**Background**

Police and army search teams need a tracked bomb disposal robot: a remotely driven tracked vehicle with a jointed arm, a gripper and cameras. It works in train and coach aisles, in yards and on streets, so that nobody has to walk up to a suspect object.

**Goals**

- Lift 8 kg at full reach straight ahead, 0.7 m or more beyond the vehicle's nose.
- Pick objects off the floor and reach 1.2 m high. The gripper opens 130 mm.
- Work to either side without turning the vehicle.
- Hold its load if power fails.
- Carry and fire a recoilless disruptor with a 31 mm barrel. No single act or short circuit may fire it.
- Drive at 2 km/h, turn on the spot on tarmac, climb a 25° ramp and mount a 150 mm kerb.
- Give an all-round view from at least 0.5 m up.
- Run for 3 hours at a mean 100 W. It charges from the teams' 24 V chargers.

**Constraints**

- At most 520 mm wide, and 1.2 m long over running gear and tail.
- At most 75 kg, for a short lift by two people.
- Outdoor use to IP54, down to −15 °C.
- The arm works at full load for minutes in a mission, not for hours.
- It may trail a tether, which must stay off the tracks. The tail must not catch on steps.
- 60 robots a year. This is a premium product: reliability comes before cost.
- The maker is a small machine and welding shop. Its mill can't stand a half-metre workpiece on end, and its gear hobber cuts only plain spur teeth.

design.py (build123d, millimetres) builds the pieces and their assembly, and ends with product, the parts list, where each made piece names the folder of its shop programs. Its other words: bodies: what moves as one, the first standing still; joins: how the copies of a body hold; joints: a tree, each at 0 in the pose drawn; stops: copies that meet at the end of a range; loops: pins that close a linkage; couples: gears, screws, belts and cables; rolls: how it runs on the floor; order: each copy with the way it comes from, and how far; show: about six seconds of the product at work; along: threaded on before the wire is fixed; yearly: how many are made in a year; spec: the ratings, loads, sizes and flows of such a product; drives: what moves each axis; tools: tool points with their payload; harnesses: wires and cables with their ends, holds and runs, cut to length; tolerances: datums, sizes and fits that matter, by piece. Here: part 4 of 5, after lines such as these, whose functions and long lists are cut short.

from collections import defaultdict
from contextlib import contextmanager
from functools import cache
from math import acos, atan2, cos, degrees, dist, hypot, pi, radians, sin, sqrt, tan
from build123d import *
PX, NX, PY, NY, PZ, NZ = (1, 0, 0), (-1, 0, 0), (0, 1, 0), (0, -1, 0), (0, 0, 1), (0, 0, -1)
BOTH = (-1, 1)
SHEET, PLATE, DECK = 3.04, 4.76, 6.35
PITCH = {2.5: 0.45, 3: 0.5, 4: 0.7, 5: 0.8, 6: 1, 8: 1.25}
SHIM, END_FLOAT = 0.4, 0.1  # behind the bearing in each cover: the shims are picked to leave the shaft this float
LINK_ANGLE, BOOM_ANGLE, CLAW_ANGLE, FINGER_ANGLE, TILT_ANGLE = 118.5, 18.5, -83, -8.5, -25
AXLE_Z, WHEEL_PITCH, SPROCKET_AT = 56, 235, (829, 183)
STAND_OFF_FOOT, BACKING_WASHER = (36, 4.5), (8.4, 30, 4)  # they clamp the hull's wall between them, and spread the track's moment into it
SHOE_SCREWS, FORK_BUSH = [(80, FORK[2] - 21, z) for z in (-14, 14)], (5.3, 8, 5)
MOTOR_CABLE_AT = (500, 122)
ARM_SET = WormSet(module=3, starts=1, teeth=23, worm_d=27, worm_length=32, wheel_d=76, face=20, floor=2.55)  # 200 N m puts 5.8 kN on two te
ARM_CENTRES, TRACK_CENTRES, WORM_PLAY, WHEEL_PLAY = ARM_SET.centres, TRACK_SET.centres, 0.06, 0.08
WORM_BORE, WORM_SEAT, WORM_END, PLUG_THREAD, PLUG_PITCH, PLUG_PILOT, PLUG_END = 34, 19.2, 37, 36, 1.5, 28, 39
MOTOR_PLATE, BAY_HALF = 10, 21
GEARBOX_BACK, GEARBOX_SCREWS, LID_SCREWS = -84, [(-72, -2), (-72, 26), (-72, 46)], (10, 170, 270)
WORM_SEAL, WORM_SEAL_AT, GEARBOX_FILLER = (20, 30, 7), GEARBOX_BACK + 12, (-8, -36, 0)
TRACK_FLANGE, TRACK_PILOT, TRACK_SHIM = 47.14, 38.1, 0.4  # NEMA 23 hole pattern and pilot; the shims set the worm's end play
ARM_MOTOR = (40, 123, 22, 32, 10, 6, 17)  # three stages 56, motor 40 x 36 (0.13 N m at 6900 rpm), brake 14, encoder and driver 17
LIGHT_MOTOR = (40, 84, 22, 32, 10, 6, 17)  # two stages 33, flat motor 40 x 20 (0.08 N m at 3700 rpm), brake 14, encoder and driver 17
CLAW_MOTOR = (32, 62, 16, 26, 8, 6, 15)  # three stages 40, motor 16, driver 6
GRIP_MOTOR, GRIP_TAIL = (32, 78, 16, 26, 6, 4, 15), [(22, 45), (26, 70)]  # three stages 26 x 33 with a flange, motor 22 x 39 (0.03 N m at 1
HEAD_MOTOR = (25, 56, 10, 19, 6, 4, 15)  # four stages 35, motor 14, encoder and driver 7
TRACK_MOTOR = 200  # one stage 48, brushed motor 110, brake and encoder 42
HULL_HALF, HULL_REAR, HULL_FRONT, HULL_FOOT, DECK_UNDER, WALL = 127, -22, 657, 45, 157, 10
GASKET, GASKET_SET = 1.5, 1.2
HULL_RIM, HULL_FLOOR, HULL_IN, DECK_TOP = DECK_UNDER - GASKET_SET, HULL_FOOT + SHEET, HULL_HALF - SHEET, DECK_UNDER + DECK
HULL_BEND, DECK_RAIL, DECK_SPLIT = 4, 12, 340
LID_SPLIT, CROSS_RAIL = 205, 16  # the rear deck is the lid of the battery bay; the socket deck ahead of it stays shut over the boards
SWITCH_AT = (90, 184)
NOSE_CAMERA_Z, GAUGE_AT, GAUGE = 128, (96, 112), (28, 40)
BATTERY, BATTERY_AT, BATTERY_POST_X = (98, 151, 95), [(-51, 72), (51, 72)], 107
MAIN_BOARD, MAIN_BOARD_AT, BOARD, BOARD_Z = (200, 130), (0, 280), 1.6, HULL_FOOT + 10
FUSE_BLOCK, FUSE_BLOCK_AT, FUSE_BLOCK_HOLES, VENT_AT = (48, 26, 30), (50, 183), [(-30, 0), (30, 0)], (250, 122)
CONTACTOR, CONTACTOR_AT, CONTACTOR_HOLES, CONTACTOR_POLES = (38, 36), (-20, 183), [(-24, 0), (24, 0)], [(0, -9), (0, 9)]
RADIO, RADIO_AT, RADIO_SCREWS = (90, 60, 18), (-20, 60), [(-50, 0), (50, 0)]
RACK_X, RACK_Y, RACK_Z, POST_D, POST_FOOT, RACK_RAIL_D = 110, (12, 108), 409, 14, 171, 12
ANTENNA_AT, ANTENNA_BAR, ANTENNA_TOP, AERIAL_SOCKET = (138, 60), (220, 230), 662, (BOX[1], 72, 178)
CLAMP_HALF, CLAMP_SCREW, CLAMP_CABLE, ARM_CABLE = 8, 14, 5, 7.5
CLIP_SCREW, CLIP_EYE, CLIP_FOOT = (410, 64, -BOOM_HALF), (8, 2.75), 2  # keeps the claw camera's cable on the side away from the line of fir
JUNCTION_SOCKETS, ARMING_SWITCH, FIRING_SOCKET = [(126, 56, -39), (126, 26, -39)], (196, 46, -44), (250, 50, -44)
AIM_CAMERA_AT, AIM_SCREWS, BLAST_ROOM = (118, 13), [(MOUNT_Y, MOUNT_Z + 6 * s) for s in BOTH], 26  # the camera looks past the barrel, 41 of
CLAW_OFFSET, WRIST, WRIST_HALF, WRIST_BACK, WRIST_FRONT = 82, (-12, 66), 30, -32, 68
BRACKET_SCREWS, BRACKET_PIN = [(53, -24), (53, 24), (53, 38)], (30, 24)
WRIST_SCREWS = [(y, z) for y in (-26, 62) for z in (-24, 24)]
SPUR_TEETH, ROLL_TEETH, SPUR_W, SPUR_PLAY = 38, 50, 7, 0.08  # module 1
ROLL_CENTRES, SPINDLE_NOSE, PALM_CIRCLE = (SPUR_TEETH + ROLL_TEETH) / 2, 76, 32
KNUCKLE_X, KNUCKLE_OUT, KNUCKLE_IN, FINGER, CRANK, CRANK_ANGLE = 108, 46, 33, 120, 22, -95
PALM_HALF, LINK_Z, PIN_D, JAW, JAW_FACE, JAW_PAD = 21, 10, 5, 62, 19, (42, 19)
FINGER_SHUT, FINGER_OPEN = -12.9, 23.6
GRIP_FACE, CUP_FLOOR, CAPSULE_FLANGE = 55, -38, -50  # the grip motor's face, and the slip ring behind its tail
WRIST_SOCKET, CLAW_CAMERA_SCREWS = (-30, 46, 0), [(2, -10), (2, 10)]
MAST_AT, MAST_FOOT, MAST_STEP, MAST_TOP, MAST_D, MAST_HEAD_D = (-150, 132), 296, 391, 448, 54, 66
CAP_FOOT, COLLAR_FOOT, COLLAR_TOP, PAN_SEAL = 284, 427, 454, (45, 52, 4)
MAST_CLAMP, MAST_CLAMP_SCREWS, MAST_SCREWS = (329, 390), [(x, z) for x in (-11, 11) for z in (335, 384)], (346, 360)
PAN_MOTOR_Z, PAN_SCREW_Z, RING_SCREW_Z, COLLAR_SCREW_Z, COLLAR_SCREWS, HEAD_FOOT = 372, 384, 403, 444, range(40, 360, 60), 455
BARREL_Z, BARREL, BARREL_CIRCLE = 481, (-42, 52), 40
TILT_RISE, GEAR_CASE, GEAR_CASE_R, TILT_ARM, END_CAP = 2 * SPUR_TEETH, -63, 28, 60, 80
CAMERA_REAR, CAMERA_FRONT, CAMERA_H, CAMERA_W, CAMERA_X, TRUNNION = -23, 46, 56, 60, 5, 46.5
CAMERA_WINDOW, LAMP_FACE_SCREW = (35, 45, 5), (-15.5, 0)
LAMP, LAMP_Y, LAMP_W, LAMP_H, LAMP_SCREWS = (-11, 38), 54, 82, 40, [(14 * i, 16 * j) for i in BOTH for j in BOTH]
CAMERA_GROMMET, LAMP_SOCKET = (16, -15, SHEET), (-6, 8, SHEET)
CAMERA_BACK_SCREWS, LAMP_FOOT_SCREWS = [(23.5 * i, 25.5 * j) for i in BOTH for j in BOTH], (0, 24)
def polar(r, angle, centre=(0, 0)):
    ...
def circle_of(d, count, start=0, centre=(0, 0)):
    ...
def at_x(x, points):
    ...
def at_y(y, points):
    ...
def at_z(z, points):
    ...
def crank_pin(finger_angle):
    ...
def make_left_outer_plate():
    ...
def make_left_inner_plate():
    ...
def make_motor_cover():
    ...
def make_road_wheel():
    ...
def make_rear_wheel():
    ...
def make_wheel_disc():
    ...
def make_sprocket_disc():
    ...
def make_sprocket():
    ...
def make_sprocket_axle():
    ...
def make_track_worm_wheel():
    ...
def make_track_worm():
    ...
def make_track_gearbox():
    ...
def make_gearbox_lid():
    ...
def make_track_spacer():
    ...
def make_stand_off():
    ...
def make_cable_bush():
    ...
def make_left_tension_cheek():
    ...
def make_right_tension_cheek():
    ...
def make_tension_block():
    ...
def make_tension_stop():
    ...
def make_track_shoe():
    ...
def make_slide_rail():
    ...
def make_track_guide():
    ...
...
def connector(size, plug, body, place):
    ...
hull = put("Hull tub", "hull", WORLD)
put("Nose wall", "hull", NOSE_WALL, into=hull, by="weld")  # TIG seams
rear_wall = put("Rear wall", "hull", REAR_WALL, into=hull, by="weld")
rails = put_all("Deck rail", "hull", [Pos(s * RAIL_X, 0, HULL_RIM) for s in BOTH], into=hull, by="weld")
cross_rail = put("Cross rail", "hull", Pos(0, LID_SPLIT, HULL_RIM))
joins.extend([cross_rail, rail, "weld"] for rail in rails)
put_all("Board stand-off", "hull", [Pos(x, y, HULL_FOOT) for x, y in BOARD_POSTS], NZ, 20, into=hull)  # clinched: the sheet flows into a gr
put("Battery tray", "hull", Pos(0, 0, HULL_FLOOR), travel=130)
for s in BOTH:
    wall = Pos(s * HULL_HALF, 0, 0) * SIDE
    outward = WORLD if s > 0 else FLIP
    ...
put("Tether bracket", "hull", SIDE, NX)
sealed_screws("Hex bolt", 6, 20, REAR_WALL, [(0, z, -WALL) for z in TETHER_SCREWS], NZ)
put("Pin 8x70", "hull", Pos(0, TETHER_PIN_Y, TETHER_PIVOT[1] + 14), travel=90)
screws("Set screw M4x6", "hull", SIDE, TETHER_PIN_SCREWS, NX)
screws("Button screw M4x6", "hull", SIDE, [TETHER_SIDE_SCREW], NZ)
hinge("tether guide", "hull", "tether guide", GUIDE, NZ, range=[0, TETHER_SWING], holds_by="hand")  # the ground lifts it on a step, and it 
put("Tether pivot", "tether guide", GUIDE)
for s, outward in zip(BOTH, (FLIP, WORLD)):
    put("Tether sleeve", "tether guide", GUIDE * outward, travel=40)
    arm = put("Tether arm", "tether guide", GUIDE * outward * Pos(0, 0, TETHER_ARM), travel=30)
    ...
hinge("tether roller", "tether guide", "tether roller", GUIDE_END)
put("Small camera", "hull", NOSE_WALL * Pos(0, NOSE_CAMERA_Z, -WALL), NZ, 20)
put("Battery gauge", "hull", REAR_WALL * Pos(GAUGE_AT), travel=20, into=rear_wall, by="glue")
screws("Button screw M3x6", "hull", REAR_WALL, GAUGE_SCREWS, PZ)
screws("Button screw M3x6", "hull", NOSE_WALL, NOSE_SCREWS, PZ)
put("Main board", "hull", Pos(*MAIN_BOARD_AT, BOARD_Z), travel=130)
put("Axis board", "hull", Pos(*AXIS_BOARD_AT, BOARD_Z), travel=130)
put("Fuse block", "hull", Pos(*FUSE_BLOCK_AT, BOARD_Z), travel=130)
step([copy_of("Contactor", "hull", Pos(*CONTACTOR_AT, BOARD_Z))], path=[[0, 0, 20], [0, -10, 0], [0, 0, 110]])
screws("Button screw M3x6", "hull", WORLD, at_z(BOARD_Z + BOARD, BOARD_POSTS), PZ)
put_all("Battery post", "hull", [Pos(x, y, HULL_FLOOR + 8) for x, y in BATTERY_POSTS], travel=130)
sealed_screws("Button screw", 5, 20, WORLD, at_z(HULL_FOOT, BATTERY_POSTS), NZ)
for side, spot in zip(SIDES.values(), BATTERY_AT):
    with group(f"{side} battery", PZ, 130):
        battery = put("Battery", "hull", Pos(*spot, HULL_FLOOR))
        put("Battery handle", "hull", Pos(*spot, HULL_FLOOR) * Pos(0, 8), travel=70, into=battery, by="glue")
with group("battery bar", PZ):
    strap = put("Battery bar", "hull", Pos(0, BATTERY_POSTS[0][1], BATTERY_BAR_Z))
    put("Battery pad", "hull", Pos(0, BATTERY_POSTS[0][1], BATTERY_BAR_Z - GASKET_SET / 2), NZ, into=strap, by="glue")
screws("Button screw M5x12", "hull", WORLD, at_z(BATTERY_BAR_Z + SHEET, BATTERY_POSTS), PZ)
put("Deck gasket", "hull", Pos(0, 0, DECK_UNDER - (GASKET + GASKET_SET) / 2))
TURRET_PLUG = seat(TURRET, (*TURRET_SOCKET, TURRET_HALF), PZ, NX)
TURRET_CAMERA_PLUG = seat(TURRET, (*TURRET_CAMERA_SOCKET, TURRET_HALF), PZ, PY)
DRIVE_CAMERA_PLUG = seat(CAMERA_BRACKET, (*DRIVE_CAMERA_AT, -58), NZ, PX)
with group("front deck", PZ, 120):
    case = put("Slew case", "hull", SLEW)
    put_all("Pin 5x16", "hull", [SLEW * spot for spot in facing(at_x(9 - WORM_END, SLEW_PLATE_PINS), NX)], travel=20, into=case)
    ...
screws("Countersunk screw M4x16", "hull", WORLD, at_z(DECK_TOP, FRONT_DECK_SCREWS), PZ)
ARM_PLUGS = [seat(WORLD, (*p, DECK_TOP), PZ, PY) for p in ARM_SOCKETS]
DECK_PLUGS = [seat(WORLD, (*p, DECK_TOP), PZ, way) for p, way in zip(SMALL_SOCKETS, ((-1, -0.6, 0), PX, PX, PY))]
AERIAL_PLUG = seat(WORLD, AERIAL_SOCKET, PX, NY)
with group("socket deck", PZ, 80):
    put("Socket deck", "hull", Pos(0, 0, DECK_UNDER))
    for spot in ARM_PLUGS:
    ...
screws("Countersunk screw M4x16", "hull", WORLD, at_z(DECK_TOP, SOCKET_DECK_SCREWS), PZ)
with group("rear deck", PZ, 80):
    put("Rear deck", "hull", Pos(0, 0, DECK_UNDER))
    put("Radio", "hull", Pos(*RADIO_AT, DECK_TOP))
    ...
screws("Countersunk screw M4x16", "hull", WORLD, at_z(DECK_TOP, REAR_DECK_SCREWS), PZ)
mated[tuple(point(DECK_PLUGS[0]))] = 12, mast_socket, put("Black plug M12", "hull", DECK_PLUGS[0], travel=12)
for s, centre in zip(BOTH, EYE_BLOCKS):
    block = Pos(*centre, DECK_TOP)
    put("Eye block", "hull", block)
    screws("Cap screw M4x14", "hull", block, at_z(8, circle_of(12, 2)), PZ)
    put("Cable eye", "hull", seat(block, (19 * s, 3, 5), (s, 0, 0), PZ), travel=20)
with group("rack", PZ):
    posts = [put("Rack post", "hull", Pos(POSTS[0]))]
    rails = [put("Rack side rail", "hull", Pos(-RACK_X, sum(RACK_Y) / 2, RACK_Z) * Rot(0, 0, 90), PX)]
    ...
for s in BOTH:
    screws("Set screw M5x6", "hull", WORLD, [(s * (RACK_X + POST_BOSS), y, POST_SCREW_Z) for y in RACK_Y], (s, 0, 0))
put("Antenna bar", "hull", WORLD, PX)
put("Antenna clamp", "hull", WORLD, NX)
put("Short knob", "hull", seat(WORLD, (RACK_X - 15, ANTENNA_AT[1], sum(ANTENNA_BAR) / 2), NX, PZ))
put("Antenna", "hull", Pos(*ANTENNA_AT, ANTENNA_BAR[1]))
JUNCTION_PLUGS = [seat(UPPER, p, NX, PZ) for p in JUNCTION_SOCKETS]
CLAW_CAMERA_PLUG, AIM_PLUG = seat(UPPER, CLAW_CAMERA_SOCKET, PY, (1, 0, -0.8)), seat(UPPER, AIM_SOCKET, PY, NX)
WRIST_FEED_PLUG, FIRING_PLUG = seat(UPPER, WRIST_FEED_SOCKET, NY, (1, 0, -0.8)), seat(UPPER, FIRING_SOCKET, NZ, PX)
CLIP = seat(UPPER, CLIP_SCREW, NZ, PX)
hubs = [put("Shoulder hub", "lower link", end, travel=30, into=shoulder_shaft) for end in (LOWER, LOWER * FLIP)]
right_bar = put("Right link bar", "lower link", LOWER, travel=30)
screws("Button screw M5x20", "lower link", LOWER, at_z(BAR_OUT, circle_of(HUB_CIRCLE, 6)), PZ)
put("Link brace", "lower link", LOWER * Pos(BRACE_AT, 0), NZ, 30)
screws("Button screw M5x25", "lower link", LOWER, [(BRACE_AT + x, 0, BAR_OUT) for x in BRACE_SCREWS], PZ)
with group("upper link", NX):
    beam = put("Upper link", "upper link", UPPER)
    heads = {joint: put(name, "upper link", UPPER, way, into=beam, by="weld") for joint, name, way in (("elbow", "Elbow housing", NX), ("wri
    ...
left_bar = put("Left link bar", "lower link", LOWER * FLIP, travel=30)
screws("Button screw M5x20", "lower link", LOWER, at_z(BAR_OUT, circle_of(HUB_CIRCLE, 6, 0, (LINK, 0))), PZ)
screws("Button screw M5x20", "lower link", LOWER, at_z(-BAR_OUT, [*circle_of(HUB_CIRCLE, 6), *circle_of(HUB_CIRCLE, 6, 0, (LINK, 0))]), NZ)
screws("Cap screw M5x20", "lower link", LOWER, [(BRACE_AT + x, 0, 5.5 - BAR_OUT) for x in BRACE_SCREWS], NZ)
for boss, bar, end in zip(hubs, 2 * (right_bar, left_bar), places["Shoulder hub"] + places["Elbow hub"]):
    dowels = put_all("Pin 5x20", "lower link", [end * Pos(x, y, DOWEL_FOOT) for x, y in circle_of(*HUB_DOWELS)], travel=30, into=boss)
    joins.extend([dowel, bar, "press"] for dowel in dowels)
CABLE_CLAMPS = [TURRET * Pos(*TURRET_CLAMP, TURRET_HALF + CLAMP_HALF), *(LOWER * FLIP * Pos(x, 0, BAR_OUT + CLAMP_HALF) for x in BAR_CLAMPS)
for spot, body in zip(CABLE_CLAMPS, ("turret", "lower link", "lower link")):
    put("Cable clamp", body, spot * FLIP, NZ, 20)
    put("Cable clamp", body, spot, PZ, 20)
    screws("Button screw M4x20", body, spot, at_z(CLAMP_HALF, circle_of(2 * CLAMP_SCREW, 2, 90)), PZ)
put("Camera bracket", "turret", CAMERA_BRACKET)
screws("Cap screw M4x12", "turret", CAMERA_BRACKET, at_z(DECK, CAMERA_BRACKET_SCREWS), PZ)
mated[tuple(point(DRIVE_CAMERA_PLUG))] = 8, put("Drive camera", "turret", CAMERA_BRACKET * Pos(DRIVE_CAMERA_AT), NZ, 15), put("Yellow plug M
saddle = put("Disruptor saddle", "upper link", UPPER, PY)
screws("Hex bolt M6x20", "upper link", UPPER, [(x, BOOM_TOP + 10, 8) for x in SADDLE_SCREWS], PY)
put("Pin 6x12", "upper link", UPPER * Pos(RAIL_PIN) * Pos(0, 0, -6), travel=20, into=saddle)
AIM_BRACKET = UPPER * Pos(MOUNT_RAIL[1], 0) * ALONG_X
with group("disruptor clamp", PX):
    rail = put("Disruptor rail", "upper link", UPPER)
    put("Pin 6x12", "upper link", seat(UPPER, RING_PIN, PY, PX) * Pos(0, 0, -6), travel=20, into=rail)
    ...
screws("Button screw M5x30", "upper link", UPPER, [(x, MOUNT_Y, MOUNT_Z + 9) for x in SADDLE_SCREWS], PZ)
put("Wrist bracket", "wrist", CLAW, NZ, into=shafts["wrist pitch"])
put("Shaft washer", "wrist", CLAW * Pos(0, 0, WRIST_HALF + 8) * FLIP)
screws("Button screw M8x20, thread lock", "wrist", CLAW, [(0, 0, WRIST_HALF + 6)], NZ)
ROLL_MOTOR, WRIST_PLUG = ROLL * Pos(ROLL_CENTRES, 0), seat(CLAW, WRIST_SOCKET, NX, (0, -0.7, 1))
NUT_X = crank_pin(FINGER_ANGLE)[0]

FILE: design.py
with group("wrist", NX):
    housing = put("Wrist housing", "wrist", CLAW)
    put("Pin 5x20", "wrist", CLAW * Pos(*BRACKET_PIN, WRIST_HALF - 9), into=housing)
    roll_motor = motor("Claw gearmotor", "wrist", "roll pinion", ROLL_MOTOR * Pos(0, 0, 50), 180 / SPUR_TEETH, travel=90)
    screws("Countersunk screw M3x12", "wrist", ROLL_MOTOR, at_z(57, circle_of(CLAW_MOTOR[3], 4, 45)), PZ)
    with group("roll spindle", heading(ROLL)):
        spindle = put("Roll spindle", "palm", ROLL)
        grip_motor = motor("Grip gearmotor", "palm", "grip screw", ROLL * Pos(0, 0, GRIP_FACE) * Rot(0, 0, 45), -45, travel=100)
        screws("Cap screw M3x12", "palm", ROLL, at_z(62, circle_of(GRIP_MOTOR[3], 4)), PZ)
        bearing("6808", ROLL * Pos(0, 0, 50), "wrist", "palm", NZ, housing, spindle, 90)
    pinion = put("Roll pinion", "roll pinion", ROLL_MOTOR * Pos(0, 0, 58) * Rot(0, 0, 180 / SPUR_TEETH), into=roll_motor[1], by="glue")
    bearing("6808", ROLL * Pos(0, 0, -11), "wrist", "palm", NZ, housing, spindle)
    put("Circlip", "palm", ROLL * Pos(0, 0, -12.75), NZ, into=spindle, by="snap")
    with group("wrist slip ring", heading(ROLL, NZ), 60):
        cup = put("Slip ring cup", "palm", ROLL, into=spindle)
        capsule = [copy_of("Wrist slip ring", "wrist", ROLL), copy_of("Wrist slip ring rotor", "palm", ROLL * Pos(0, 0, CUP_FLOOR - 14.4))]
        step(capsule, heading(ROLL, NZ))
    joins.append([capsule[1], cup, "glue"])
    with group("wrist cap", heading(ROLL, NZ), 70):
        put("Wrist cap", "wrist", CLAW)
        connector(12, "Black plug M12", "wrist", WRIST_PLUG)
        put("Panel nut", "wrist", WRIST_PLUG * Pos(0, 0, -7.5), NZ, 20)
    screws("Button screw M3x10", "wrist", CLAW, at_x(WRIST[0] - 4, WRIST_SCREWS), NX)
    plate = put("Wrist plate", "wrist", CLAW, PX)
    screws("Countersunk screw M3x12", "wrist", CLAW, at_x(WRIST[1] + 7, WRIST_SCREWS), PX)
    put("Roll seal", "wrist", ROLL * Pos(0, 0, WRIST[1] + 3), into=plate)
    put("Thrust washer", "palm", ROLL * Pos(0, 0, SPINDLE_NOSE - 7.1))
    put("Grip screw", "grip screw", ROLL)
    step([copy_of("Thrust bearing", "palm", ROLL * Pos(0, 0, SPINDLE_NOSE)), copy_of("Thrust bearing race", "grip screw", ROLL * Pos(0, 0, SPINDLE_NOSE - 1.55))], heading(ROLL))
    put("Palm", "palm", CLAW, PX)
    screws("Cap screw M4x20", "palm", CLAW, at_x(SPINDLE_NOSE + 10, circle_of(PALM_CIRCLE, 4, 45)), PX)
    put("Grip nut", "grip nut", CLAW * Pos(NUT_X, 0), PX)
    for name, half in (("front", CLAW), ("rear", CLAW * FLIP)):
        crank, link = (half * Pos(KNUCKLE_X, y) * Rot(0, 0, FINGER_ANGLE) for y in (KNUCKLE_IN, KNUCKLE_OUT))
        drive_pin = crank * Pos(polar(CRANK, CRANK_ANGLE))
        with group(f"{name} finger", None, path=[heading(half, (0, 9, 0)), heading(half, (60, 0, 0))]):
            tip = link * Pos(FINGER, 0) * Rot(0, 0, -FINGER_ANGLE)
            jaw = put("Jaw", f"{name} jaw", tip)
            put("Jaw pad", f"{name} jaw", seat(tip, (JAW - 1 - JAW_PAD[0] / 2, GASKET / 2 - JAW_FACE, 0), NY, PX), travel=20, into=jaw, by="glue")
            pairs = {kind: [put(f"Finger {kind}", f"{name} {kind}", root * Pos(0, 0, s * (LINK_Z + PLATE / 2)), (0, 0, s)) for s in BOTH] for kind, root in (("crank", crank), ("link", link))}
            for kind, spot in (("crank", crank * Pos(FINGER, 0)), ("crank", drive_pin), ("link", link * Pos(FINGER, 0))):
                pin = put("Pin 5x28", f"{name} {kind}", spot * Pos(0, 0, -14))
                joins.extend([pin, bar, "press"] for bar in pairs[kind])
        for kind, root in (("crank", crank), ("link", link)):
            pin = put("Pin 5x40", f"{name} {kind}", root * Pos(0, 0, -20))
            joins.extend([pin, bar, "press"] for bar in pairs[kind])
            hinge(f"{name} {kind}", "palm", f"{name} {kind}", root)
        hinge(f"{name} jaw", f"{name} crank", f"{name} jaw", crank * Pos(FINGER, 0))
        loops += [{"between": ["grip nut", f"{name} crank"], "at": point(drive_pin), "axis": heading(half), "type": "slot", "along": heading(half, PY)},
                  {"between": [f"{name} jaw", f"{name} link"], "at": point(link, (FINGER, 0, 0)), "axis": heading(half)}]
    put("Claw camera", "wrist", CLAW, PY)
    screws("Button screw M3x8", "wrist", CLAW, at_y(WRIST_FRONT + 3, CLAW_CAMERA_SCREWS), PY)
screws("Button screw M5x20", "wrist", CLAW, at_z(WRIST_HALF + 14, BRACKET_SCREWS), PZ)

# Mast and camera head
MAST_PLUG = seat(MAST, (0, 0, CAP_FOOT), NZ, (0.25, -1, 0))
HEAD_PLUG = seat(HEAD, (0, 23.5, TILT_ARM + 11), PY, PZ)
CAMERA_BACK, LAMP_BACK = seat(SIGHT, (CAMERA_REAR, 0, 0), NX, PY), LAMP_FRAME * Pos(0, 0, LAMP[0]) * FLIP
LAMP_PLUG = seat(CAMERA_BACK, LAMP_SOCKET, PZ, (1, 0.6, 0))
GEAR_CLOCK = (TILT_ANGLE, 180 / SPUR_TEETH - TILT_ANGLE, TILT_ANGLE)
TILT_GEARS = [HEAD * Pos(0, k * SPUR_TEETH, BARREL[0] - 15) * Rot(0, 0, clock) for k, clock in enumerate(GEAR_CLOCK)]
with group("mast", PY, 30):
    tube = put("Mast tube", "hull", MAST)
    pan_motor = motor("Head gearmotor", "hull", "head", MAST * Pos(0, 0, PAN_MOTOR_Z), travel=110)
    put_all("Cap screw M3x12", "hull", [MAST * Pos(x, y, PAN_MOTOR_Z + 6) for x, y in circle_of(HEAD_MOTOR[3], 4, 45)], travel=90)
    with group("head", PZ):
        spindle = put("Pan spindle", "head", MAST)
        for z in (MAST_TOP - 7, MAST_TOP - 14):
            bearing("6808", MAST * Pos(0, 0, z), "hull", "head", NZ, tube, spindle, 80)
        put("Circlip", "head", MAST * Pos(0, 0, MAST_TOP - 15.75), NZ, into=spindle, by="snap")
        collar = put("Pan collar", "hull", MAST)
        put("Pan seal", "hull", MAST * Pos(0, 0, COLLAR_TOP - PAN_SEAL[2]), into=collar)
        put("Tilt barrel", "head", HEAD, PY)
        screws("Cap screw M4x35", "head", MAST, at_z(MAST_TOP - 19, HEAD_SCREWS), NZ)
        pan_ring = [copy_of(name, body, MAST * Pos(0, 0, MAST_TOP - 54)) for name, body in (("Pan slip ring", "hull"), ("Pan slip ring rotor", "head"))]
        step(pan_ring, NZ)
        case = put("Tilt gear case", "head", HEAD, NZ)
        screws("Countersunk screw M3x12", "head", HEAD, at_z(BARREL[0] - 7, circle_of(BARREL_CIRCLE, 4, 45)), NZ)
        tilt_motor = motor("Head gearmotor", "head", "tilt pinion", HEAD * Pos(0, 0, BARREL[0]) * FLIP, -TILT_ANGLE, travel=120)
        screws("Countersunk screw M3x12", "head", HEAD, at_z(BARREL[0] - 7, circle_of(HEAD_MOTOR[3], 4, 45)), NZ)
        put("Tilt bush", "head", HEAD * Pos(0, TILT_RISE, BARREL[0] - 7), NZ, into=case)
        put("Tilt shaft", "camera", SIGHT * Pos(0, 0, -CAMERA_X))
        with group("camera", PX):
            case = put("Camera case", "camera", SIGHT)
            put("Camera window", "camera", SIGHT * Pos(CAMERA_FRONT - 3, 0) * ALONG_X, into=case, by="glue")
            lamp = put("Lamp case", "camera", LAMP_FRAME, PX)
            step([copy_of("Button screw M3x10", "camera", seat(SIGHT, (x, CAMERA_H / 2 - 4, 0), NY, PX)) for x in LAMP_FOOT_SCREWS], path=[heading(SIGHT, (0, -15, 0)), heading(SIGHT, (-80, 0, 0))])
            screws("Button screw M3x6", "camera", LAMP_FRAME, [(*LAMP_FACE_SCREW, LAMP[1])], PZ)
            put("Lamp module", "camera", LAMP_FRAME, NZ, into=lamp, by="glue")
            back = put("Lamp back", "camera", LAMP_BACK)
            screws("Button screw M3x8", "camera", LAMP_BACK, [(y, x, SHEET) for x, y in LAMP_SCREWS], PZ)
            put("Grommet", "camera", LAMP_BACK * Pos(0, 0, SHEET), into=back, by="snap")
            put("Zoom camera", "camera", SIGHT, NX, 90)
            screws("Countersunk screw M3x8", "camera", SIGHT, [(x, -CAMERA_H / 2, 0) for x in LAMP_FOOT_SCREWS], NY)
            with group("camera back", heading(CAMERA_BACK), 30):
                back = put("Camera back", "camera", CAMERA_BACK)
                put("Grommet", "camera", CAMERA_BACK * Pos(CAMERA_GROMMET), into=back, by="snap")
                connector(8, "Yellow plug M8", "camera", LAMP_PLUG)
            screws("Button screw M3x8", "camera", CAMERA_BACK, at_z(SHEET, CAMERA_BACK_SCREWS), PZ)
        arm = put("Tilt arm", "head", HEAD)
        put("Barrel cap", "head", HEAD)
        screws("Cap screw M3x30", "head", HEAD, at_z(END_CAP - 4, circle_of(BARREL_CIRCLE, 4, 45)), PZ)
        connector(8, "Straight plug M8", "head", HEAD_PLUG)
        put("Tilt bush", "head", HEAD * Pos(0, TILT_RISE, BARREL[1]), into=arm)
        put("Shoulder screw", "camera", SIGHT * Pos(0, 0, TRUNNION))
        tilt_gears = [put("Spur gear", "tilt pinion", TILT_GEARS[0], NZ, into=tilt_motor[1]), put("Idler gear", "tilt idler", TILT_GEARS[1], NZ),
                      put("Spur gear", "camera", TILT_GEARS[2], NZ, into="Tilt shaft-1")]
        put("Tilt gear cover", "head", HEAD, NZ)
        screws("Countersunk screw M3x16", "head", HEAD, at_z(GEAR_CASE - 4, circle_of(12, 2, 0, (0, SPUR_TEETH))), NZ)
    for a in COLLAR_SCREWS:
        screws("Button screw M3x12", "hull", MAST, [(*polar(39, a), COLLAR_SCREW_Z)], (*polar(1, a), 0))
    joins.append([pan_ring[1], spindle, "glue"])
    screws("Set screw M5x12, nylon patch", "hull", MAST, [(MAST_HEAD_D / 2 - 2, 0, RING_SCREW_Z)], PX)  # holds the slip ring, whose case a liquid lock would crack
    put("Set screw M3x4", "head", seat(MAST, (HEAD_MOTOR[5] / 2 + 4, 0, PAN_SCREW_Z), PX, PZ), travel=30)
    put("Mast bracket", "hull", MAST, PX)
    screws("Cap screw M5x20", "hull", MAST, [(MAST_POST[0] + 0.5, 0, z) for z in MAST_SCREWS], PX)
    with group("mast cap", NZ, 60):
        put("Mast cap", "hull", MAST)
        connector(12, "Black plug M12", "hull", MAST_PLUG)
    screws("Countersunk screw M3x20", "hull", MAST, at_z(CAP_FOOT, MAST_CAP_SCREWS), NZ)
put("Mast clamp", "hull", MAST, NY, 30)
screws("Cap screw M4x16", "hull", MAST, [(MAST_POST[0] + x, MAST_POST[1] - 7.5, z) for x, z in MAST_CLAMP_SCREWS], NY)

# ---------------------------------------------------------------- axes and drives

GRIP_RANGE = [round(crank_pin(a)[0] - NUT_X, 2) for a in (FINGER_SHUT, FINGER_OPEN)]
# The ranges are the controller's limits, which it reads from absolute encoders that keep their count without power
hinge("turret", "hull", "turret", SLEW, range=[-110, 110])
hinge("shoulder", "turret", "lower link", SHOULDER, range=[-LINK_ANGLE, 170 - LINK_ANGLE])
hinge("elbow", "lower link", "upper link", UPPER, range=[LINK_ANGLE - BOOM_ANGLE - 160, LINK_ANGLE - BOOM_ANGLE])
hinge("wrist pitch", "upper link", "wrist", PITCH_DRIVE, range=[-20, 160])
hinge("wrist roll", "wrist", "palm", ROLL)
hinge("roll pinion", "wrist", "roll pinion", ROLL_MOTOR * Pos(0, 0, 50))
joints.append({"name": "grip", "type": "slide", "on": "palm", "moves": "grip nut", "at": point(CLAW, (NUT_X, 0, 0)), "axis": heading(ROLL), "range": GRIP_RANGE})
hinge("grip screw", "palm", "grip screw", ROLL * Pos(0, 0, SPINDLE_NOSE))
hinge("camera pan", "hull", "head", MAST * Pos(0, 0, MAST_TOP), range=[-180, 180])
hinge("camera tilt", "head", "camera", SIGHT, range=[-45 - TILT_ANGLE, 90 - TILT_ANGLE])
hinge("tilt pinion", "head", "tilt pinion", TILT_GEARS[0])
hinge("tilt idler", "head", "tilt idler", TILT_GEARS[1])
CHAIN = ["hull", "tether guide", "turret", "lower link", "upper link", "wrist", "palm", "head", "front crank", "rear crank"]
joints.sort(key=lambda joint: CHAIN.index(joint["on"]))

for joint, (pair, worm, gear), hand, rated, peak, speed in (("turret", (slew_motor, slew_worm, slew_wheel), 1, 40, 70, 15), ("shoulder", (shoulder_motor, shoulder_worm, shoulder_wheel), -1, 180, 200, 10),
                                                            ("elbow", arm_drives["elbow"], 1, 100, 200, 10), ("wrist pitch", arm_drives["wrist pitch"], 1, 40, 70, 15)):
    couples.append({"follows": f"{joint} worm", "drive": joint, "ratio": hand * ARM_SET.ratio, "between": [worm, gear]})
    drives.append({"joint": joint, "by": pair, "rated": rated, "peak": peak, "speed": speed, "brake": True})
couples += [{"follows": "roll pinion", "drive": "wrist roll", "ratio": -ROLL_TEETH / SPUR_TEETH, "between": [pinion, "Roll spindle-1"]},
            {"follows": "grip screw", "drive": "grip", "ratio": -360 / PITCH[8], "between": ["Grip screw-1", "Grip nut-1"]},
            {"follows": "tilt idler", "drive": "camera tilt", "ratio": -1, "between": [tilt_gears[1], tilt_gears[2]]},
            {"follows": "tilt pinion", "drive": "tilt idler", "ratio": -1, "between": [tilt_gears[0], tilt_gears[1]]}]
drives += [{"joint": "wrist roll", "by": roll_motor, "rated": 10, "peak": 15, "speed": 60},
           {"joint": "grip", "by": grip_motor, "rated": 2200, "peak": 2600, "speed": 2.2},
           {"joint": "camera pan", "by": pan_motor, "rated": 2, "peak": 3, "speed": 40},
           {"joint": "camera tilt", "by": tilt_motor, "rated": 2, "peak": 3, "speed": 30}]

# ---------------------------------------------------------------- wiring

BUS = ["GND", "BUS_A", "BUS_B"]
AXIS_PLUGS = {"J1": ["+24V", *BUS]} | {f"J{k + 1}": [f"FEED{k}", "GND", f"SPEED{k}", f"DIR{k}", f"ENC{k}A", f"ENC{k}B", "+5V", f"BRAKE{k}"][:8 if k < 3 else 6] for k in (1, 2, 3, 4)}
TILT_NETS = AXIS_PLUGS["J5"]
AXIS_PLUGS["J5"] = TILT_NETS + TILT_NETS[:2]  # the grip motor takes its current over two pairs of pins, wires and rings
MAIN_PLUGS = {"J1": ["GND", "+24V"], "J2": ["L_MA", "L_MB"], "J3": ["R_MA", "R_MB"], "J4": ["HULL_FEED", *BUS], "J5": ["ARM_FEED", *BUS],
              "J6": ["FIRE_OUT", "FIRE_BACK"], "J7": ["DRIVE_12V", "GND", "VIDEO3"], "J8": ["MAST_12V", *BUS, "VIDEO4"], "J9": ["+12V", "GND", "VIDEO5", "AUDIO"],
              "J10": ["AUX_FEED", "GND"] * 2, "J11": ["+12V", "GND", "RADIO_RX", "RADIO_TX", "VIDEO", "AUDIO", "PERMIT"], "J14": ["ARM_12V", "GND", "VIDEO1", "VIDEO2"],
              "J15": ["STANDBY", "COIL_FEED", "COIL"], "J16": ["RUN", "STANDBY"]}
MAIN_PLUGS |= {ref: ["+5V", "GND", f"{side}_ENCA", f"{side}_ENCB", f"{side}_BRAKE_FEED", f"{side}_BRAKE"] for ref, side in (("J12", "L"), ("J13", "R"))}
MAIN_PLUGS_AT = {"J1": (66, -50), "J2": (-68, 52), "J3": (68, 52), "J4": (-14, 55), "J5": (-30, -16), "J6": (32, -14), "J7": (-86, -16), "J8": (-86, -32), "J9": (16, 56),
                 "J10": (24, -56), "J11": (-52, -56), "J12": (-44, 56), "J13": (44, 56), "J14": (-68, -22), "J15": (-14, -57), "J16": (-30, -57)}

# Rails: two 12 V batteries feed STANDBY through a 5 A fuse, and the contactor through a slow 30 A fuse; CHARGE reaches them from the first capped socket through 3 A.
# The stop button (J16) passes STANDBY on as RUN, which alone feeds the contactor's coil (J15) and each track brake 0.5 A; AUX_FEED 2 A; the converters for +12V (3 A)
#   and +5V (0.5 A) 3 A; and, through 10 ohm and a diode, the precharge of +24V. Pressing it drops contactor and brakes, whatever the motors give back.
# +24V, behind the contactor, which the controller closes once the rail is charged: each track 20 A; HULL_FEED and ARM_FEED 7.5 A; firing 3 A; each arm gearmotor 5 A,
#   the grip's 3 A, the others 1.5 A. ARM_12V, DRIVE_12V and MAST_12V have 1.1 A each. All converters take 60 V, more than the rails' clamps let through.
# Main board: track motors J2, J3 and their encoders and brakes J12, J13 (Left track, Right track); claw and aim cameras J14 (Arm power); firing pair J6 (Firing line);
#   drive, mast and nose cameras J7, J8, J9; gauge, accessory socket and the charger's return J10 (Auxiliary); radio J11.
# Axis board in the hull, each motor with its encoder, and the first two with their brakes: turret J2 (Slew), shoulder J3 (Turret), pan J4 and tilt J5 (Mast).
# Axis board in the upper link (Arm power): elbow J2, wrist pitch J3, roll J4 and grip J5 (Wrist socket, Wrist). ENC is an absolute encoder's clock and data, or two Hall lines.
# A shot takes the guarded switch on the arm, the relay that the console's key closes through the radio's own output PERMIT, and the controller's switch in each lead.
# At rest the relay parts both firing leads from the robot and shorts them together; at SAFE the switch does the same for the outlet. The pair has a screened cable
# and plugs of its own, which match no others. Zoom, focus and lamp are commanded over the bus.
COLOURS = ["red", "black", "orange", "blue", "white", "green", "yellow", "violet", "grey", "brown", "pink", "turquoise"]
FINE, SIGNAL, GRIP_AMPS, TRACK_AMPS, SUPPLY_AMPS = "AWG28 PTFE", "AWG26 silicone", 2.1, 12, 26  # in silicone, AWG16 carries 21 A and AWG12 38 A
TURRET_NETS = AXIS_PLUGS["J3"] + MAIN_PLUGS["J7"]
WRIST_NETS = AXIS_PLUGS["J4"] + AXIS_PLUGS["J5"]
MAST_NETS = AXIS_PLUGS["J4"] + TILT_NETS + MAIN_PLUGS["J8"]
CLAW_VIDEO, AIM_VIDEO, LAMP_NETS = ["ARM_12V", "GND", "VIDEO1"], ["ARM_12V", "GND", "VIDEO2"], ["LAMP", "GND"]
harnesses = []


def on_board(copy, ref):
    return {"board": copy, "ref": ref}


def lead(copy, frame, p, way, by="lead", **more):
    return {"on": copy, "by": by, "at": point(frame, p), "out": heading(frame, way), **more}


def behind(place, count, **more):
    """The solder cups of a panel socket, in one or two circles."""
    size, socket, _ = mated[tuple(point(place))]
    outer = count if count < 9 else count * 3 // 4
    cups = circle_of(0.65 * PLUGS[size][0], outer) + circle_of(0.25 * PLUGS[size][0], count - outer)
    return lead(socket, place, (0, 0, -8), NZ, "solder", pins={str(k): point(place, cup) for k, cup in enumerate(at_z(-8, cups), 1)}, **more)


def plug(place, pins, **more):
    size, socket, copy = mated[tuple(point(place))]
    p, way = ((0, 0, STRAIGHT_PLUGS[size]), PZ) if "Straight" in copy else ((PLUGS[size][3], 0, PLUGS[size][2]), PX)
    return lead(socket, place, p, way, f"M{size} {pins}", drawn=copy, **more)


def hold(frame, p, way, **by):
    return {"at": point(frame, p), "along": heading(frame, way), **by}


def led(frame, *points):
    return [point(frame, p) for p in points]


def wires(a, b, nets, first=1, onto=1, size=SIGNAL, power=None, amps=0.3):
    """Pin for pin between two ends; the first two nets carry the load."""
    return [[net, f"{a}.{first + k}", f"{b}.{onto + k}", f"{power if power and k < 2 else size} {COLOURS[k % 12]}", amps if k < 2 else 0.1] for k, net in enumerate(nets)]


def grip_wires(a, b, first=1, onto=1):
    return [wire for k, nets in ((0, TILT_NETS), (6, TILT_NETS[:2])) for wire in wires(a, b, nets, first + k, onto + k, FINE, "AWG26 PTFE", GRIP_AMPS / 2)]


def loom(name, after, ends, runs, strands, **holds):
    harnesses.append({"name": name, "after": after, "ends": ends, "holds": holds, "runs": runs, "wires": strands})


def cable(name, a, b, nets, mm2, d, amps, way, after=None, power="", **holds):
    """A cable that carries video or the firing pair is screened, and its screen ends on the plugs' shells; power is the size of thicker first two cores."""
    kind = "screened robot cable" if any(net.startswith(("VIDEO", "FIRE")) for net in nets) else "robot cable"
    cores = [[net, str(k), str(k), f"{COLOURS[(k - 1) % 12]} {power * (k < 3)}".strip(), amps if k < 3 or "FEED" in net + nets[k - 2] else 0.1] for k, net in enumerate(nets, 1)]
    harnesses.append({"name": name, **({"after": after} if after else {}), "ends": {"a": a, "b": b}, "holds": holds, "runs": [["a", *way, "b"]],
                      "cables": [{"kind": f"{len(nets)}x{mm2} {kind}", "d": d, "from": "a", "to": "b", "cores": cores}]})


# In the hull. Six screws free the rear deck, whose two leads are long enough to stand it on a track, and unplug at the main board's rear edge
MAIN, HULL_AXES, ARM_AXES, OPEN_HULL = "Main board-1", "Axis board-1", "Arm axis board-1", "Deck gasket-1"
THREADED, LABELLED = {"fitted_in_place": True}, {"keyed": "label"}
tabs = [lead(f"Battery-{n}", Pos(*spot, HULL_FLOOR), (28 * s, 70, BATTERY[2] + 4.6), PY, "spade 6.3") for n, spot in enumerate(BATTERY_AT, 1) for s in BOTH]
poles = [lead("Contactor-1", Pos(*CONTACTOR_AT, BOARD_Z), (*pole, CONTACTOR[1] + 5), PX, "ring M4", row=PZ) for pole in CONTACTOR_POLES]
fuses = {name: lead("Fuse block-1", Pos(*FUSE_BLOCK_AT, BOARD_Z), (x, 0, FUSE_BLOCK[2] + 8), PZ, "spade 6.3") for name, x in FUSE_TABS.items()}
loom("Battery link", OPEN_HULL, {"a": tabs[1], "b": tabs[2]}, [["a", 80, "b"]], [["MID", "a.1", "b.1", "AWG12 silicone blue", SUPPLY_AMPS]])
loom("Battery plus", OPEN_HULL, {"a": tabs[3], "b": fuses["battery"]}, [["a", 72, "b"]], [["+CELL", "a.1", "b.1", "AWG12 silicone red", SUPPLY_AMPS]])
loom("Contactor feed", OPEN_HULL, {"a": fuses["load"], "b": poles[0]}, [["a", 105, [35, 168, 125], "b"]], [["+FUSED", "a.1", "b.1", "AWG12 silicone red", SUPPLY_AMPS]])
loom("Supply", OPEN_HULL, {"main": on_board(MAIN, "J1"), "minus": tabs[0], "plus": poles[1]}, [["main", 125, "rail", 100, "minus"], ["main", 112, [35, 210, 105], "plus"]],
     [["GND", "main.1", "minus.1", "AWG12 silicone black", SUPPLY_AMPS], ["+24V", "main.2", "plus.1", "AWG12 silicone red", SUPPLY_AMPS]],
     rail=hold(WORLD, (-15, LID_SPLIT, HULL_RIM - DECK_RAIL - 2.3), NX, by="tape", on=cross_rail))
loom("Control", OPEN_HULL, {"main": on_board(MAIN, "J15"), "fuse": fuses["control"], "coil": lead("Contactor-1", Pos(*CONTACTOR_AT, BOARD_Z), (-13, 0, CONTACTOR[1]), PZ)},
     [["main", 125, "fuse"], ["main", 85, "coil"]], [["STANDBY", "main.1", "fuse.1", "AWG20 silicone red", 4], *wires("main", "coil", MAIN_PLUGS["J15"][1:], 2, size="AWG22 silicone", amps=0.1)])
loom("Stop", OPEN_HULL, {"a": on_board(MAIN, "J16"), "b": lead("Stop button-1", Pos(*SWITCH_AT, DECK_TOP), (0, 0, -38), NZ, "screw", row=PY, pitch=10)},
     [{"via": ["a", 300, [-55, 205, 112], [-50, 168, 122], [5, 163, 112], [55, 160, 80], [100, 172, 72], "b"], "cover": "twisted"}], wires("a", "b", MAIN_PLUGS["J16"], size="AWG20 silicone", amps=4))
for n, (s, power, signals) in enumerate(((-1, "J2", "J12"), (1, "J3", "J13")), 1):
    tail = lead(f"Track motor-{n}", TRACKS[s] * Pos(SPROCKET_AT), (GEARBOX_BACK - TRACK_MOTOR, -TRACK_CENTRES, 0), NX)
    loom(f"{SIDES[s].title()} track", OPEN_HULL, {"motor": tail, "power": on_board(MAIN, power) | THREADED, "signals": on_board(MAIN, signals) | THREADED},
         [{"via": ["motor", 110, "gland", 132, "wall"], "cover": "sleeve"}, ["wall", 125, "power"], ["wall", 145, "signals"]],
         wires("power", "motor", MAIN_PLUGS[power], size="AWG16 silicone", amps=TRACK_AMPS) + wires("signals", "motor", MAIN_PLUGS[signals], onto=3, size=FINE),
         gland=hold(WORLD, (s * (HULL_IN - 15), *MOTOR_CABLE_AT), (-s, 0, 0), by=f"Cable gland-{n}"), wall=hold(WORLD, (s * (HULL_IN - 4), 400, 115), NY, by="tape", on=hull))
loom("Hull bus", OPEN_HULL, {"a": on_board(MAIN, "J4") | LABELLED, "b": on_board(HULL_AXES, "J1") | LABELLED}, [["a", 100, "b"]],
     wires("a", "b", ["HULL_FEED>+24V", *BUS], size="AWG22 silicone", power="AWG18 silicone", amps=6))
loom("Slew", OPEN_HULL, {"a": on_board(HULL_AXES, "J2"), "b": lead(slew_motor[0], SLEW, (-WORM_END - MOTOR_PLATE - LIGHT_MOTOR[1], ARM_CENTRES, 0), NX)}, [["a", 115, "b"]],
     wires("a", "b", AXIS_PLUGS["J2"], power="AWG22 silicone", amps=2))
loom("Nose camera", OPEN_HULL, {"a": on_board(MAIN, "J9") | LABELLED, "b": lead("Small camera-1", NOSE_WALL, (0, NOSE_CAMERA_Z, -WALL - 22), NZ)},
     [{"via": ["a", 148, [70, 350, 80], "rear", 92, "middle", 92, "front", 148, [50, 612, 100], "b"], "cover": "twisted"}], wires("a", "b", MAIN_PLUGS["J9"]),
     **{name: hold(WORLD, (85, y, HULL_FLOOR + 1.5), PY, by="tape", on=hull) for name, y in (("rear", 395), ("middle", 485), ("front", 575))})
loom("Auxiliary", HULL_AXES, {"main": on_board(MAIN, "J10"), "gauge": lead("Battery gauge-1", REAR_WALL * Pos(GAUGE_AT), (10, 0, -WALL), NZ),
                              "charge": behind(DECK_PLUGS[1], 2), "outlet": behind(DECK_PLUGS[2], 2), "fuse": fuses["charge"]},
     [{"via": ["main", 170, [85, 208, 85], "front", 62, "rear", 108, "gauge"], "cover": "twisted"}, ["main", 215, "outlet", 55, "charge", 190, "fuse"]],
     wires("main", "gauge", MAIN_PLUGS["J10"][:2], amps=0.1) + wires("main", "outlet", MAIN_PLUGS["J10"][2:], 3, size="AWG22 silicone", amps=2)
     + [["GND", "outlet.2", "charge.2", "AWG22 silicone black", 2], ["CHARGE", "charge.1", "fuse.1", "AWG20 silicone red", 2]],
     **{name: hold(WORLD, (HULL_IN - 1.5, y, 112), NY, by="tape", on=hull) for name, y in (("front", 150), ("rear", 90))})
loom("Radio", OPEN_HULL, {"a": on_board(MAIN, "J11"), "b": lead("Radio-1", Pos(*RADIO_AT, DECK_TOP), (-31, RADIO[1] / 2, 9), PY, "JST XH 7", row=PX)},
     [{"via": ["a", 380, [-85, 205, 100], [-105, 180, 70], [-75, 162, 80], [-51, 156, 125], [-51, 148, 168], "b"], "cover": "ties"}], wires("a", "b", MAIN_PLUGS["J11"], amps=0.7))
loom("Arm power socket", OPEN_HULL, {"power": on_board(MAIN, "J5"), "video": on_board(MAIN, "J14"), "deck": behind(ARM_PLUGS[0], 8)}, [["deck", 135, "power"], ["deck", 150, "video"]],
     wires("power", "deck", MAIN_PLUGS["J5"], size="AWG22 silicone", power="AWG18 silicone", amps=6) + wires("video", "deck", MAIN_PLUGS["J14"], onto=5))
cable("Firing socket", on_board(MAIN, "J6"), behind(ARM_PLUGS[1], 2), MAIN_PLUGS["J6"], 0.25, 4, 2.5, [225, [45, 275, 110], [75, 285, 95], [55, 292, 85], [32, 275, 115]], OPEN_HULL)
loom("Turret socket", OPEN_HULL, {"motor": on_board(HULL_AXES, "J3"), "video": on_board(MAIN, "J7") | LABELLED, "deck": behind(DECK_PLUGS[3], 11)},
     [{"via": ["deck", 220, "motor"], "cover": "ties"}, ["deck", 148, "video"]],
     wires("motor", "deck", AXIS_PLUGS["J3"], power="AWG22 silicone", amps=4) + wires("video", "deck", MAIN_PLUGS["J7"], onto=9))
loom("Mast socket", OPEN_HULL, {"pan": on_board(HULL_AXES, "J4") | LABELLED, "tilt": on_board(HULL_AXES, "J5") | LABELLED, "video": on_board(MAIN, "J8") | LABELLED, "deck": behind(DECK_PLUGS[0], 17)},
     [{"via": ["deck", 200, "fork"], "cover": "ties"}, ["fork", 65, "pan"], ["fork", 75, "tilt"], ["deck", 170, "video"]],
     wires("pan", "deck", AXIS_PLUGS["J4"], size=FINE) + wires("tilt", "deck", TILT_NETS, onto=7, size=FINE) + wires("video", "deck", MAIN_PLUGS["J8"], onto=13, size=FINE),
     fork=hold(WORLD, (5, 345, 115), (0.5, 0.87, 0)))

# In the turret, upper link and wrist
loom("Turret", "@shoulder motor", {"feed": behind(TURRET_PLUG, 11), "motor": lead(shoulder_motor[0], TURRET, (-156, ARM_CENTRES - 19, 0), NY), "video": behind(TURRET_CAMERA_PLUG, 3)},
     [["feed", 112, "motor"], ["feed", 45, "video"]], wires("feed", "motor", AXIS_PLUGS["J3"], size=FINE, power="AWG22 silicone", amps=4) + wires("feed", "video", MAIN_PLUGS["J7"], 9, size=FINE))
OPEN_LINK = "Yellow plug M12-1"
for joint, ref, frame, sizes, amps in (("elbow", "J2", ELBOW, ARM_MOTOR, 4), ("wrist pitch", "J3", PITCH_DRIVE, LIGHT_MOTOR, 2)):
    tail = lead(arm_drives[joint][0][0], frame, (-WORM_END - MOTOR_PLATE - sizes[1], ARM_CENTRES - 9, 0), NX)
    loom(joint.capitalize(), OPEN_LINK, {"a": on_board(ARM_AXES, ref), "b": tail}, [["a", 60, "b"]], wires("a", "b", AXIS_PLUGS[ref], size=FINE, power="AWG22 silicone", amps=amps))
loom("Wrist socket", OPEN_LINK, {"roll": on_board(ARM_AXES, "J4") | LABELLED, "grip": on_board(ARM_AXES, "J5") | LABELLED, "feed": behind(WRIST_FEED_PLUG, 14)},
     [["feed", 55, "roll"], ["feed", 42, "grip"]], wires("roll", "feed", AXIS_PLUGS["J4"], size=FINE, amps=1) + grip_wires("grip", "feed", onto=7))
loom("Link power", OPEN_LINK, {"feed": behind(JUNCTION_PLUGS[0], 8, **THREADED), "board": on_board(ARM_AXES, "J1"), "claw": behind(CLAW_CAMERA_PLUG, 3, **THREADED), "aim": behind(AIM_PLUG, 3, **THREADED)},
     [["feed", 163, *led(UPPER, (160, 52, -33), (179, 51, -20), (198, 55, 12)), "board"], ["feed", 185, *led(UPPER, (160, 47, -30), (179, 45, -20), (203, 38, 5)), "fork"],
      ["fork", 100, *led(UPPER, (300, 48, 17)), "claw"], ["fork", 65, "aim"]],
     wires("feed", "board", ["ARM_FEED>+24V", *BUS], size="AWG22 silicone", power="AWG18 silicone", amps=6)
     + wires("feed", "claw", CLAW_VIDEO, 5, size=FINE) + wires("claw", "aim", AIM_VIDEO[:2], size=FINE) + wires("feed", "aim", AIM_VIDEO[2:], 8, 3, FINE), fork=hold(UPPER, (250, 42, 12), PX))
ARMED, COMMON, SAFE = (UPPER * Pos(ARMING_SWITCH) * Pos(x, 0, 8) for x in (-3.5, 0, 3.5))  # the three pairs of lugs
lugs = [lead("Arming switch-1", pair, (0, 0, 0), PZ, "solder", row=heading(UPPER, PY), pitch=6) for pair in (ARMED, COMMON)]
loom("Firing feed", "Shorting plug-1", {"a": behind(JUNCTION_PLUGS[1], 2), "b": lugs[0]}, [{"via": ["a", 80, *led(UPPER, (150, 37, -37), (175, 38, -36)), "b"], "cover": "sleeve"}],
     wires("a", "b", MAIN_PLUGS["J6"], amps=2.5))
loom("Firing outlet", "Shorting plug-1", {"a": lugs[1], "b": behind(FIRING_PLUG, 2)}, [{"via": ["a", 62, *led(UPPER, (205, 47, -29), (241, 49, -29)), "b"], "cover": "twisted"}], wires("a", "b", ["SHOT_OUT", "SHOT_BACK"], amps=2.5))
loom("Safety shunt", "Shorting plug-1", {end: lead("Arming switch-1", SAFE, (0, 3 * s, 0), PZ, "solder") for end, s in zip("ab", BOTH)}, [["a", 20, "b"]], wires("a", "b", ["SAFE"], amps=0.1))
loom("Grip", "Circlip-1", {"a": lead(capsule[1], ROLL, (0, 0, CUP_FLOOR), PZ), "b": lead(grip_motor[0], ROLL, (0, 0, GRIP_FACE - GRIP_MOTOR[1]), NZ, "JST PH 8", row=heading(ROLL, PX), **THREADED)},
     [["a", 62, *led(ROLL, *((*polar(8, 90 * k), CUP_FLOOR + 4 + k) for k in range(4))), "b"]], grip_wires("a", "b"))
loom("Wrist inside", "@wrist slip ring", {"feed": behind(WRIST_PLUG, 14), "roll": lead(roll_motor[0], CLAW, (WRIST[0], ROLL_CENTRES - 8, -10), NX, "JST GH 6", row=PY),
                                          "ring": lead(capsule[0], CLAW, (CAPSULE_FLANGE - 4, 6.25, 0), PY)},
     [["feed", 60, *led(CLAW, (-16, 52, 9), (-17, 36, 12), (-19, 28, 0)), "roll"], ["feed", 87, *led(CLAW, (-18, 34, 12), (-22, 19, 13), (-36, 17, 13), (-52, 16, 8)), "ring"]],
     wires("feed", "roll", AXIS_PLUGS["J4"], size=FINE, amps=1) + grip_wires("feed", "ring", 7))

# In the mast and the head
loom("Mast inside", "@head", {"feed": behind(MAST_PLUG, 17, **THREADED), "pan": lead(pan_motor[0], MAST, (5, 0, PAN_MOTOR_Z - HEAD_MOTOR[1]), NZ, "JST PH 6", row=PY, **THREADED),
                              "ring": lead(pan_ring[0], MAST, (-15.2, 0, MAST_TOP - 54), NZ)},
     [["feed", 70, *led(MAST, *((*polar(11, 90 * k - 90), 298 + 3 * k) for k in range(3))), "pan"], ["feed", 155, *led(MAST, (-8, 13, 305), (-8, -14, 335), (-16, 0, 360), (-15.2, 0, PAN_MOTOR_Z + 3)), "ring"]],
     wires("feed", "pan", MAST_NETS[:6], size=FINE) + wires("feed", "ring", MAST_NETS[6:], 7, size=FINE))
loom("Head inside", tilt_motor[0], {"ring": lead(pan_ring[1], MAST, (10, 0, MAST_TOP - 34), PZ), "tilt": lead(tilt_motor[0], HEAD, (0, 0, BARREL[0] + HEAD_MOTOR[1]), PZ, "JST PH 6", row=PY, **THREADED),
                                    "video": behind(HEAD_PLUG, 5, **THREADED)},
     [["ring", 72, *led(MAST, (*HEAD_WIRE_HOLE, MAST_TOP)), "fork"], ["fork", 28, "tilt"], ["fork", 95, "video"]],
     wires("ring", "tilt", TILT_NETS, size=FINE) + wires("ring", "video", MAIN_PLUGS["J8"], 7, size=FINE), fork=hold(HEAD, (0, -12, 30), PZ))
loom("Lamp socket", "Zoom camera-1", {"a": lead("Zoom camera-1", SIGHT, (-5, 8, -8), NX), "b": behind(LAMP_PLUG, 2)}, [["a", 50, "b"]], wires("a", "b", LAMP_NETS, size=FINE))

# Outside
for k, (name, nets, pins, mm2, amps, slack) in enumerate((  # the arm's power cable is a hybrid, with its bus as a twisted pair and each video core as a coax
        ("Arm power", MAIN_PLUGS["J5"] + MAIN_PLUGS["J14"], 9, 0.14, 6, [490, [10, 420, 195], [85, 405, 185], [70, 345, 228], [0, 335, 235], [-45, 385, 225]]),
        ("Firing line", MAIN_PLUGS["J6"], 6, 1.0, 2.5, [495, [60, 425, 215], [118, 385, 225], [70, 335, 235], [-20, 385, 225]]))):
    side, key = CLAMP_CABLE * (2 * k - 1), f"key {k + 1}"
    cable(name, plug(ARM_PLUGS[k], pins, keyed=key), plug(JUNCTION_PLUGS[k], pins, keyed=key), nets, mm2, ARM_CABLE, amps,
          [*slack, "turret", 460 + 3 * side, [-40, 663, 203 - side], [-52, 708 + side, 255], [-60, 646, 313 + side], "low",
           147, "high", 280 + 3 * side, [-65, 375 + side, 550], [-62, 362 + side, 602 - side]], power="1.0 mm2",
          **{label: hold(spot, (0, side, 0), PX, by=f"Cable clamp-{2 * n}") for n, (label, spot) in enumerate(zip(("turret", "low", "high"), CABLE_CLAMPS), 1)})
cable("Turret feed", plug(DECK_PLUGS[3], 12), plug(TURRET_PLUG, 12), TURRET_NETS, 0.34, 7, 4, [420, [-70, 420, 180], [-85, 470, 168], [-122, 435, 168], [-108, 380, 170], [-65, 395, 215]])
cable("Drive camera", plug(TURRET_CAMERA_PLUG, 3), plug(DRIVE_CAMERA_PLUG, 3), MAIN_PLUGS["J7"], 0.14, 3.5, 0.2, [70])
cable("Mast", plug(MAST_PLUG, 17, **THREADED), plug(DECK_PLUGS[0], 17), MAST_NETS, 0.14, 6, 0.7,
      [105, "post", 228, [-124, -50, 284], [-132, -70, 230], [-142, -45, 175], "eye", 236, [-141, 110, 172]],
      post=hold(WORLD, (-RACK_X - POST_D / 2 - 3, RACK_Y[0], 303), NY, by="tape", on=posts[0]),
      eye=hold(places["Cable eye"][0], (-5, 0, 14), NY, by="tape", on="Cable eye-1"))  # tied to the post, and only led through the eye
cable("Wrist", plug(WRIST_FEED_PLUG, 17), plug(WRIST_PLUG, 17), WRIST_NETS, 0.14, 5.4, GRIP_AMPS / 2, [250, [-40, 820, 665], [-40, 858, 730]])
cable("Claw camera", lead("Claw camera-1", CLAW, (25, 82, 16), PZ), plug(CLAW_CAMERA_PLUG, 4), CLAW_VIDEO, 0.14, 3.5, 0.2,
      [210, *led(UPPER, (545, 0, -34), (490, 52, -31)), "clip", 75], clip=hold(CLIP, (0, *CLIP_EYE), NX, by="Cable clip-1"))
cable("Aim camera", plug(AIM_PLUG, 3), lead("Small camera-2", AIM_BRACKET, (*AIM_CAMERA_AT, -22), NZ), AIM_VIDEO, 0.14, 3.5, 0.1, [105])
cable("Zoom camera", plug(HEAD_PLUG, 5, **THREADED), lead("Zoom camera-1", CAMERA_BACK, (*CAMERA_GROMMET[:2], CAMERA_REAR + 5), PZ), MAIN_PLUGS["J8"], 0.14, 3.4, 0.7, [125, [-82, 112, 562], [-98, 92, 568], [-122, 94, 585], "grommet", 21.2],
      grommet=hold(CAMERA_BACK, CAMERA_GROMMET, NZ, by="Grommet-2"))
cable("Lamp", plug(LAMP_PLUG, 3, **THREADED), lead("Lamp module-1", LAMP_FRAME, (0, 0, LAMP[1] - 16), NZ), LAMP_NETS, 0.14, 3.4, 0.35, [65, "grommet", 37],
      grommet=hold(LAMP_BACK, (0, 0, SHEET), NZ, by="Grommet-1"))
for name, after, length, a, b in (
        ("Aerial inside", "Radio-1", 130, lead("Radio-1", Pos(*RADIO_AT, DECK_TOP), (RADIO[0] / 2, 14, 11), PX, "SMA"), lead("Aerial socket-1", AERIAL_PLUG, (0, 0, -13), NZ, "SMA", exit=PY)),
        ("Aerial", "Antenna-1", 39, lead("Antenna-1", WORLD, (*ANTENNA_AT, ANTENNA_BAR[1] - 14), NZ), lead("Aerial socket-1", AERIAL_PLUG, (0, 0, 9), PZ, "SMA", exit=(0, -0.5, 0.87), **THREADED))):
    harnesses.append({"name": name, "after": after, "ends": {"a": a, "b": b}, "runs": [["a", length, "b"]], "cables": [{"kind": "coax", "d": 2.8, "from": "a", "to": "b", "amps": 0.1}]})


def copies(name, piece):
    return [place * piece for place in places[name]]


if __name__ == "__main__":
    assembly = Compound(children=[
        *copies("Hull tub", make_hull_tub()),  # Hull tub
        *copies("Nose wall", make_nose_wall()),  # Nose wall
        *copies("Rear wall", make_rear_wall()),  # Rear wall
        *copies("Deck rail", make_deck_rail()),  # Deck rail
        *copies("Cross rail", make_cross_rail()),  # Cross rail

        *copies("Board stand-off", make_board_stand_off()),  # Board stand-off
        *copies("Battery tray", make_battery_tray()),  # Battery tray
        *copies("Cable gland", make_cable_gland()),  # Cable gland
        *copies("Cable bush", make_cable_bush()),  # Cable bush
        *copies("Vent plug", make_vent_plug()),  # Vent plug
        *copies("Panel nut", make_panel_nut(12, 14, 2.5)),  # Panel nut
        *copies("Stand off", make_stand_off()),  # Stand off
        *copies("Rear wheel", make_rear_wheel()),  # Rear wheel
        *copies("Road wheel", make_road_wheel()),  # Road wheel
        *copies("Left inner plate", make_left_inner_plate()),  # Left inner plate
        *copies("Bearing 6808NR outer ring", make_outer_ring("6808NR")),  # Bearing 6808NR outer ring
        *copies("Bearing 6808NR inner ring", make_inner_ring("6808NR")),  # Bearing 6808NR inner ring
        *copies("Slide rail", make_slide_rail()),  # Slide rail
        *copies("Countersunk screw M4x12", make_screw("Countersunk screw", 4, 12)),  # Countersunk screw M4x12
        *copies("Tension block", make_tension_block()),  # Tension block
        *copies("Hex bolt M8x40", make_screw("Hex bolt", 8, 40)),  # Hex bolt M8x40
        *copies("Pin 5x60", make_pin(5, 60)),  # Pin 5x60
        *copies("Left tension cheek", make_left_tension_cheek()),  # Left tension cheek
        *copies("Right tension cheek", make_right_tension_cheek()),  # Right tension cheek
        *copies("Tension stop", make_tension_stop()),  # Tension stop
        *copies("Track gearbox", make_track_gearbox()),  # Track gearbox
        *copies("Track worm", make_track_worm()),  # Track worm
        *copies("Bearing 71900 outer ring", make_outer_ring("71900")),  # Bearing 71900 outer ring
        *copies("Bearing 71900 inner ring", make_inner_ring("71900")),  # Bearing 71900 inner ring
        *copies("Bearing 71903 outer ring", make_outer_ring("71903")),  # Bearing 71903 outer ring
        *copies("Bearing 71903 inner ring", make_inner_ring("71903")),  # Bearing 71903 inner ring
        *copies("Sprocket axle", make_sprocket_axle()),  # Sprocket axle
        *copies("Track worm wheel", make_track_worm_wheel()),  # Track worm wheel
        *copies("Bearing 6804 outer ring", make_outer_ring("6804")),  # Bearing 6804 outer ring
        *copies("Bearing 6804 inner ring", make_inner_ring("6804")),  # Bearing 6804 inner ring
        *copies("Shim 6804", make_ring(*SHIMS["6804"], SHIM)),  # Shim 6804
        *copies("Gearbox lid", make_gearbox_lid()),  # Gearbox lid
        *copies("Countersunk screw M3x10", make_screw("Countersunk screw", 3, 10)),  # Countersunk screw M3x10
        *copies("Worm shim", make_ring(26, 37, TRACK_SHIM)),  # Worm shim
        *copies("Worm seal", make_ring(*WORM_SEAL)),  # Worm seal
        *copies("Worm cap", make_worm_cap()),  # Worm cap
        *copies("Track motor", make_track_motor()),  # Track motor
        *copies("Track motor shaft", make_motor_shaft(ARM_MOTOR)),  # Track motor shaft
        *copies("Cap screw M4x16", make_screw("Cap screw", 4, 16)),  # Cap screw M4x16
        *copies("Axle seal", make_ring(20, 26, 4)),  # Axle seal
        *copies("Sprocket", make_sprocket()),  # Sprocket
        *copies("Axle washer", make_ring(6.4, 18, 1.6)),  # Axle washer
        *copies("Button screw M6x12, thread lock", make_screw("Button screw", 6, 12)),  # Button screw M6x12, thread lock
        *copies("Left outer plate", make_left_outer_plate()),  # Left outer plate
        *copies("Handle stud", make_handle_stud()),  # Handle stud
        *copies("Lock nut", make_lock_nut()),  # Lock nut
        *copies("Track spacer", make_track_spacer()),  # Track spacer
        *copies("Hex bolt M8x20", make_screw("Hex bolt", 8, 20)),  # Hex bolt M8x20
        *copies("Countersunk screw M5x16", make_screw("Countersunk screw", 5, 16)),  # Countersunk screw M5x16
        *copies("Button screw M5x20", make_screw("Button screw", 5, 20)),  # Button screw M5x20
        *copies("Motor cover", make_motor_cover()),  # Motor cover
        *copies("Button screw M4x8", make_screw("Button screw", 4, 8)),  # Button screw M4x8
        *copies("Fork bush", make_ring(*FORK_BUSH)),  # Fork bush
        *copies("Track shoe", make_track_shoe()),  # Track shoe
        *copies("Track belt", make_track_belt()),  # Track belt
        *copies("Cleat", make_cleat()),  # Cleat
        *copies("Track guide", make_track_guide()),  # Track guide
        *copies("Cap screw M4x12", make_screw("Cap screw", 4, 12)),  # Cap screw M4x12
        *copies("Sprocket disc", make_sprocket_disc()),  # Sprocket disc
        *copies("Hex bolt M6x16, thread lock", make_screw("Hex bolt", 6, 16)),  # Hex bolt M6x16, thread lock
        *copies("Wheel disc", make_wheel_disc()),  # Wheel disc
        *copies("Handle", make_handle()),  # Handle
        *copies("Pin 3x16", make_pin(3, 16)),  # Pin 3x16
        *copies("Backing washer", make_ring(*BACKING_WASHER)),  # Backing washer
        *copies("Sealing washer M8", make_ring(*SEALING_WASHERS[8])),  # Sealing washer M8
        *copies("Hex bolt M8x45", make_screw("Hex bolt", 8, 45)),  # Hex bolt M8x45
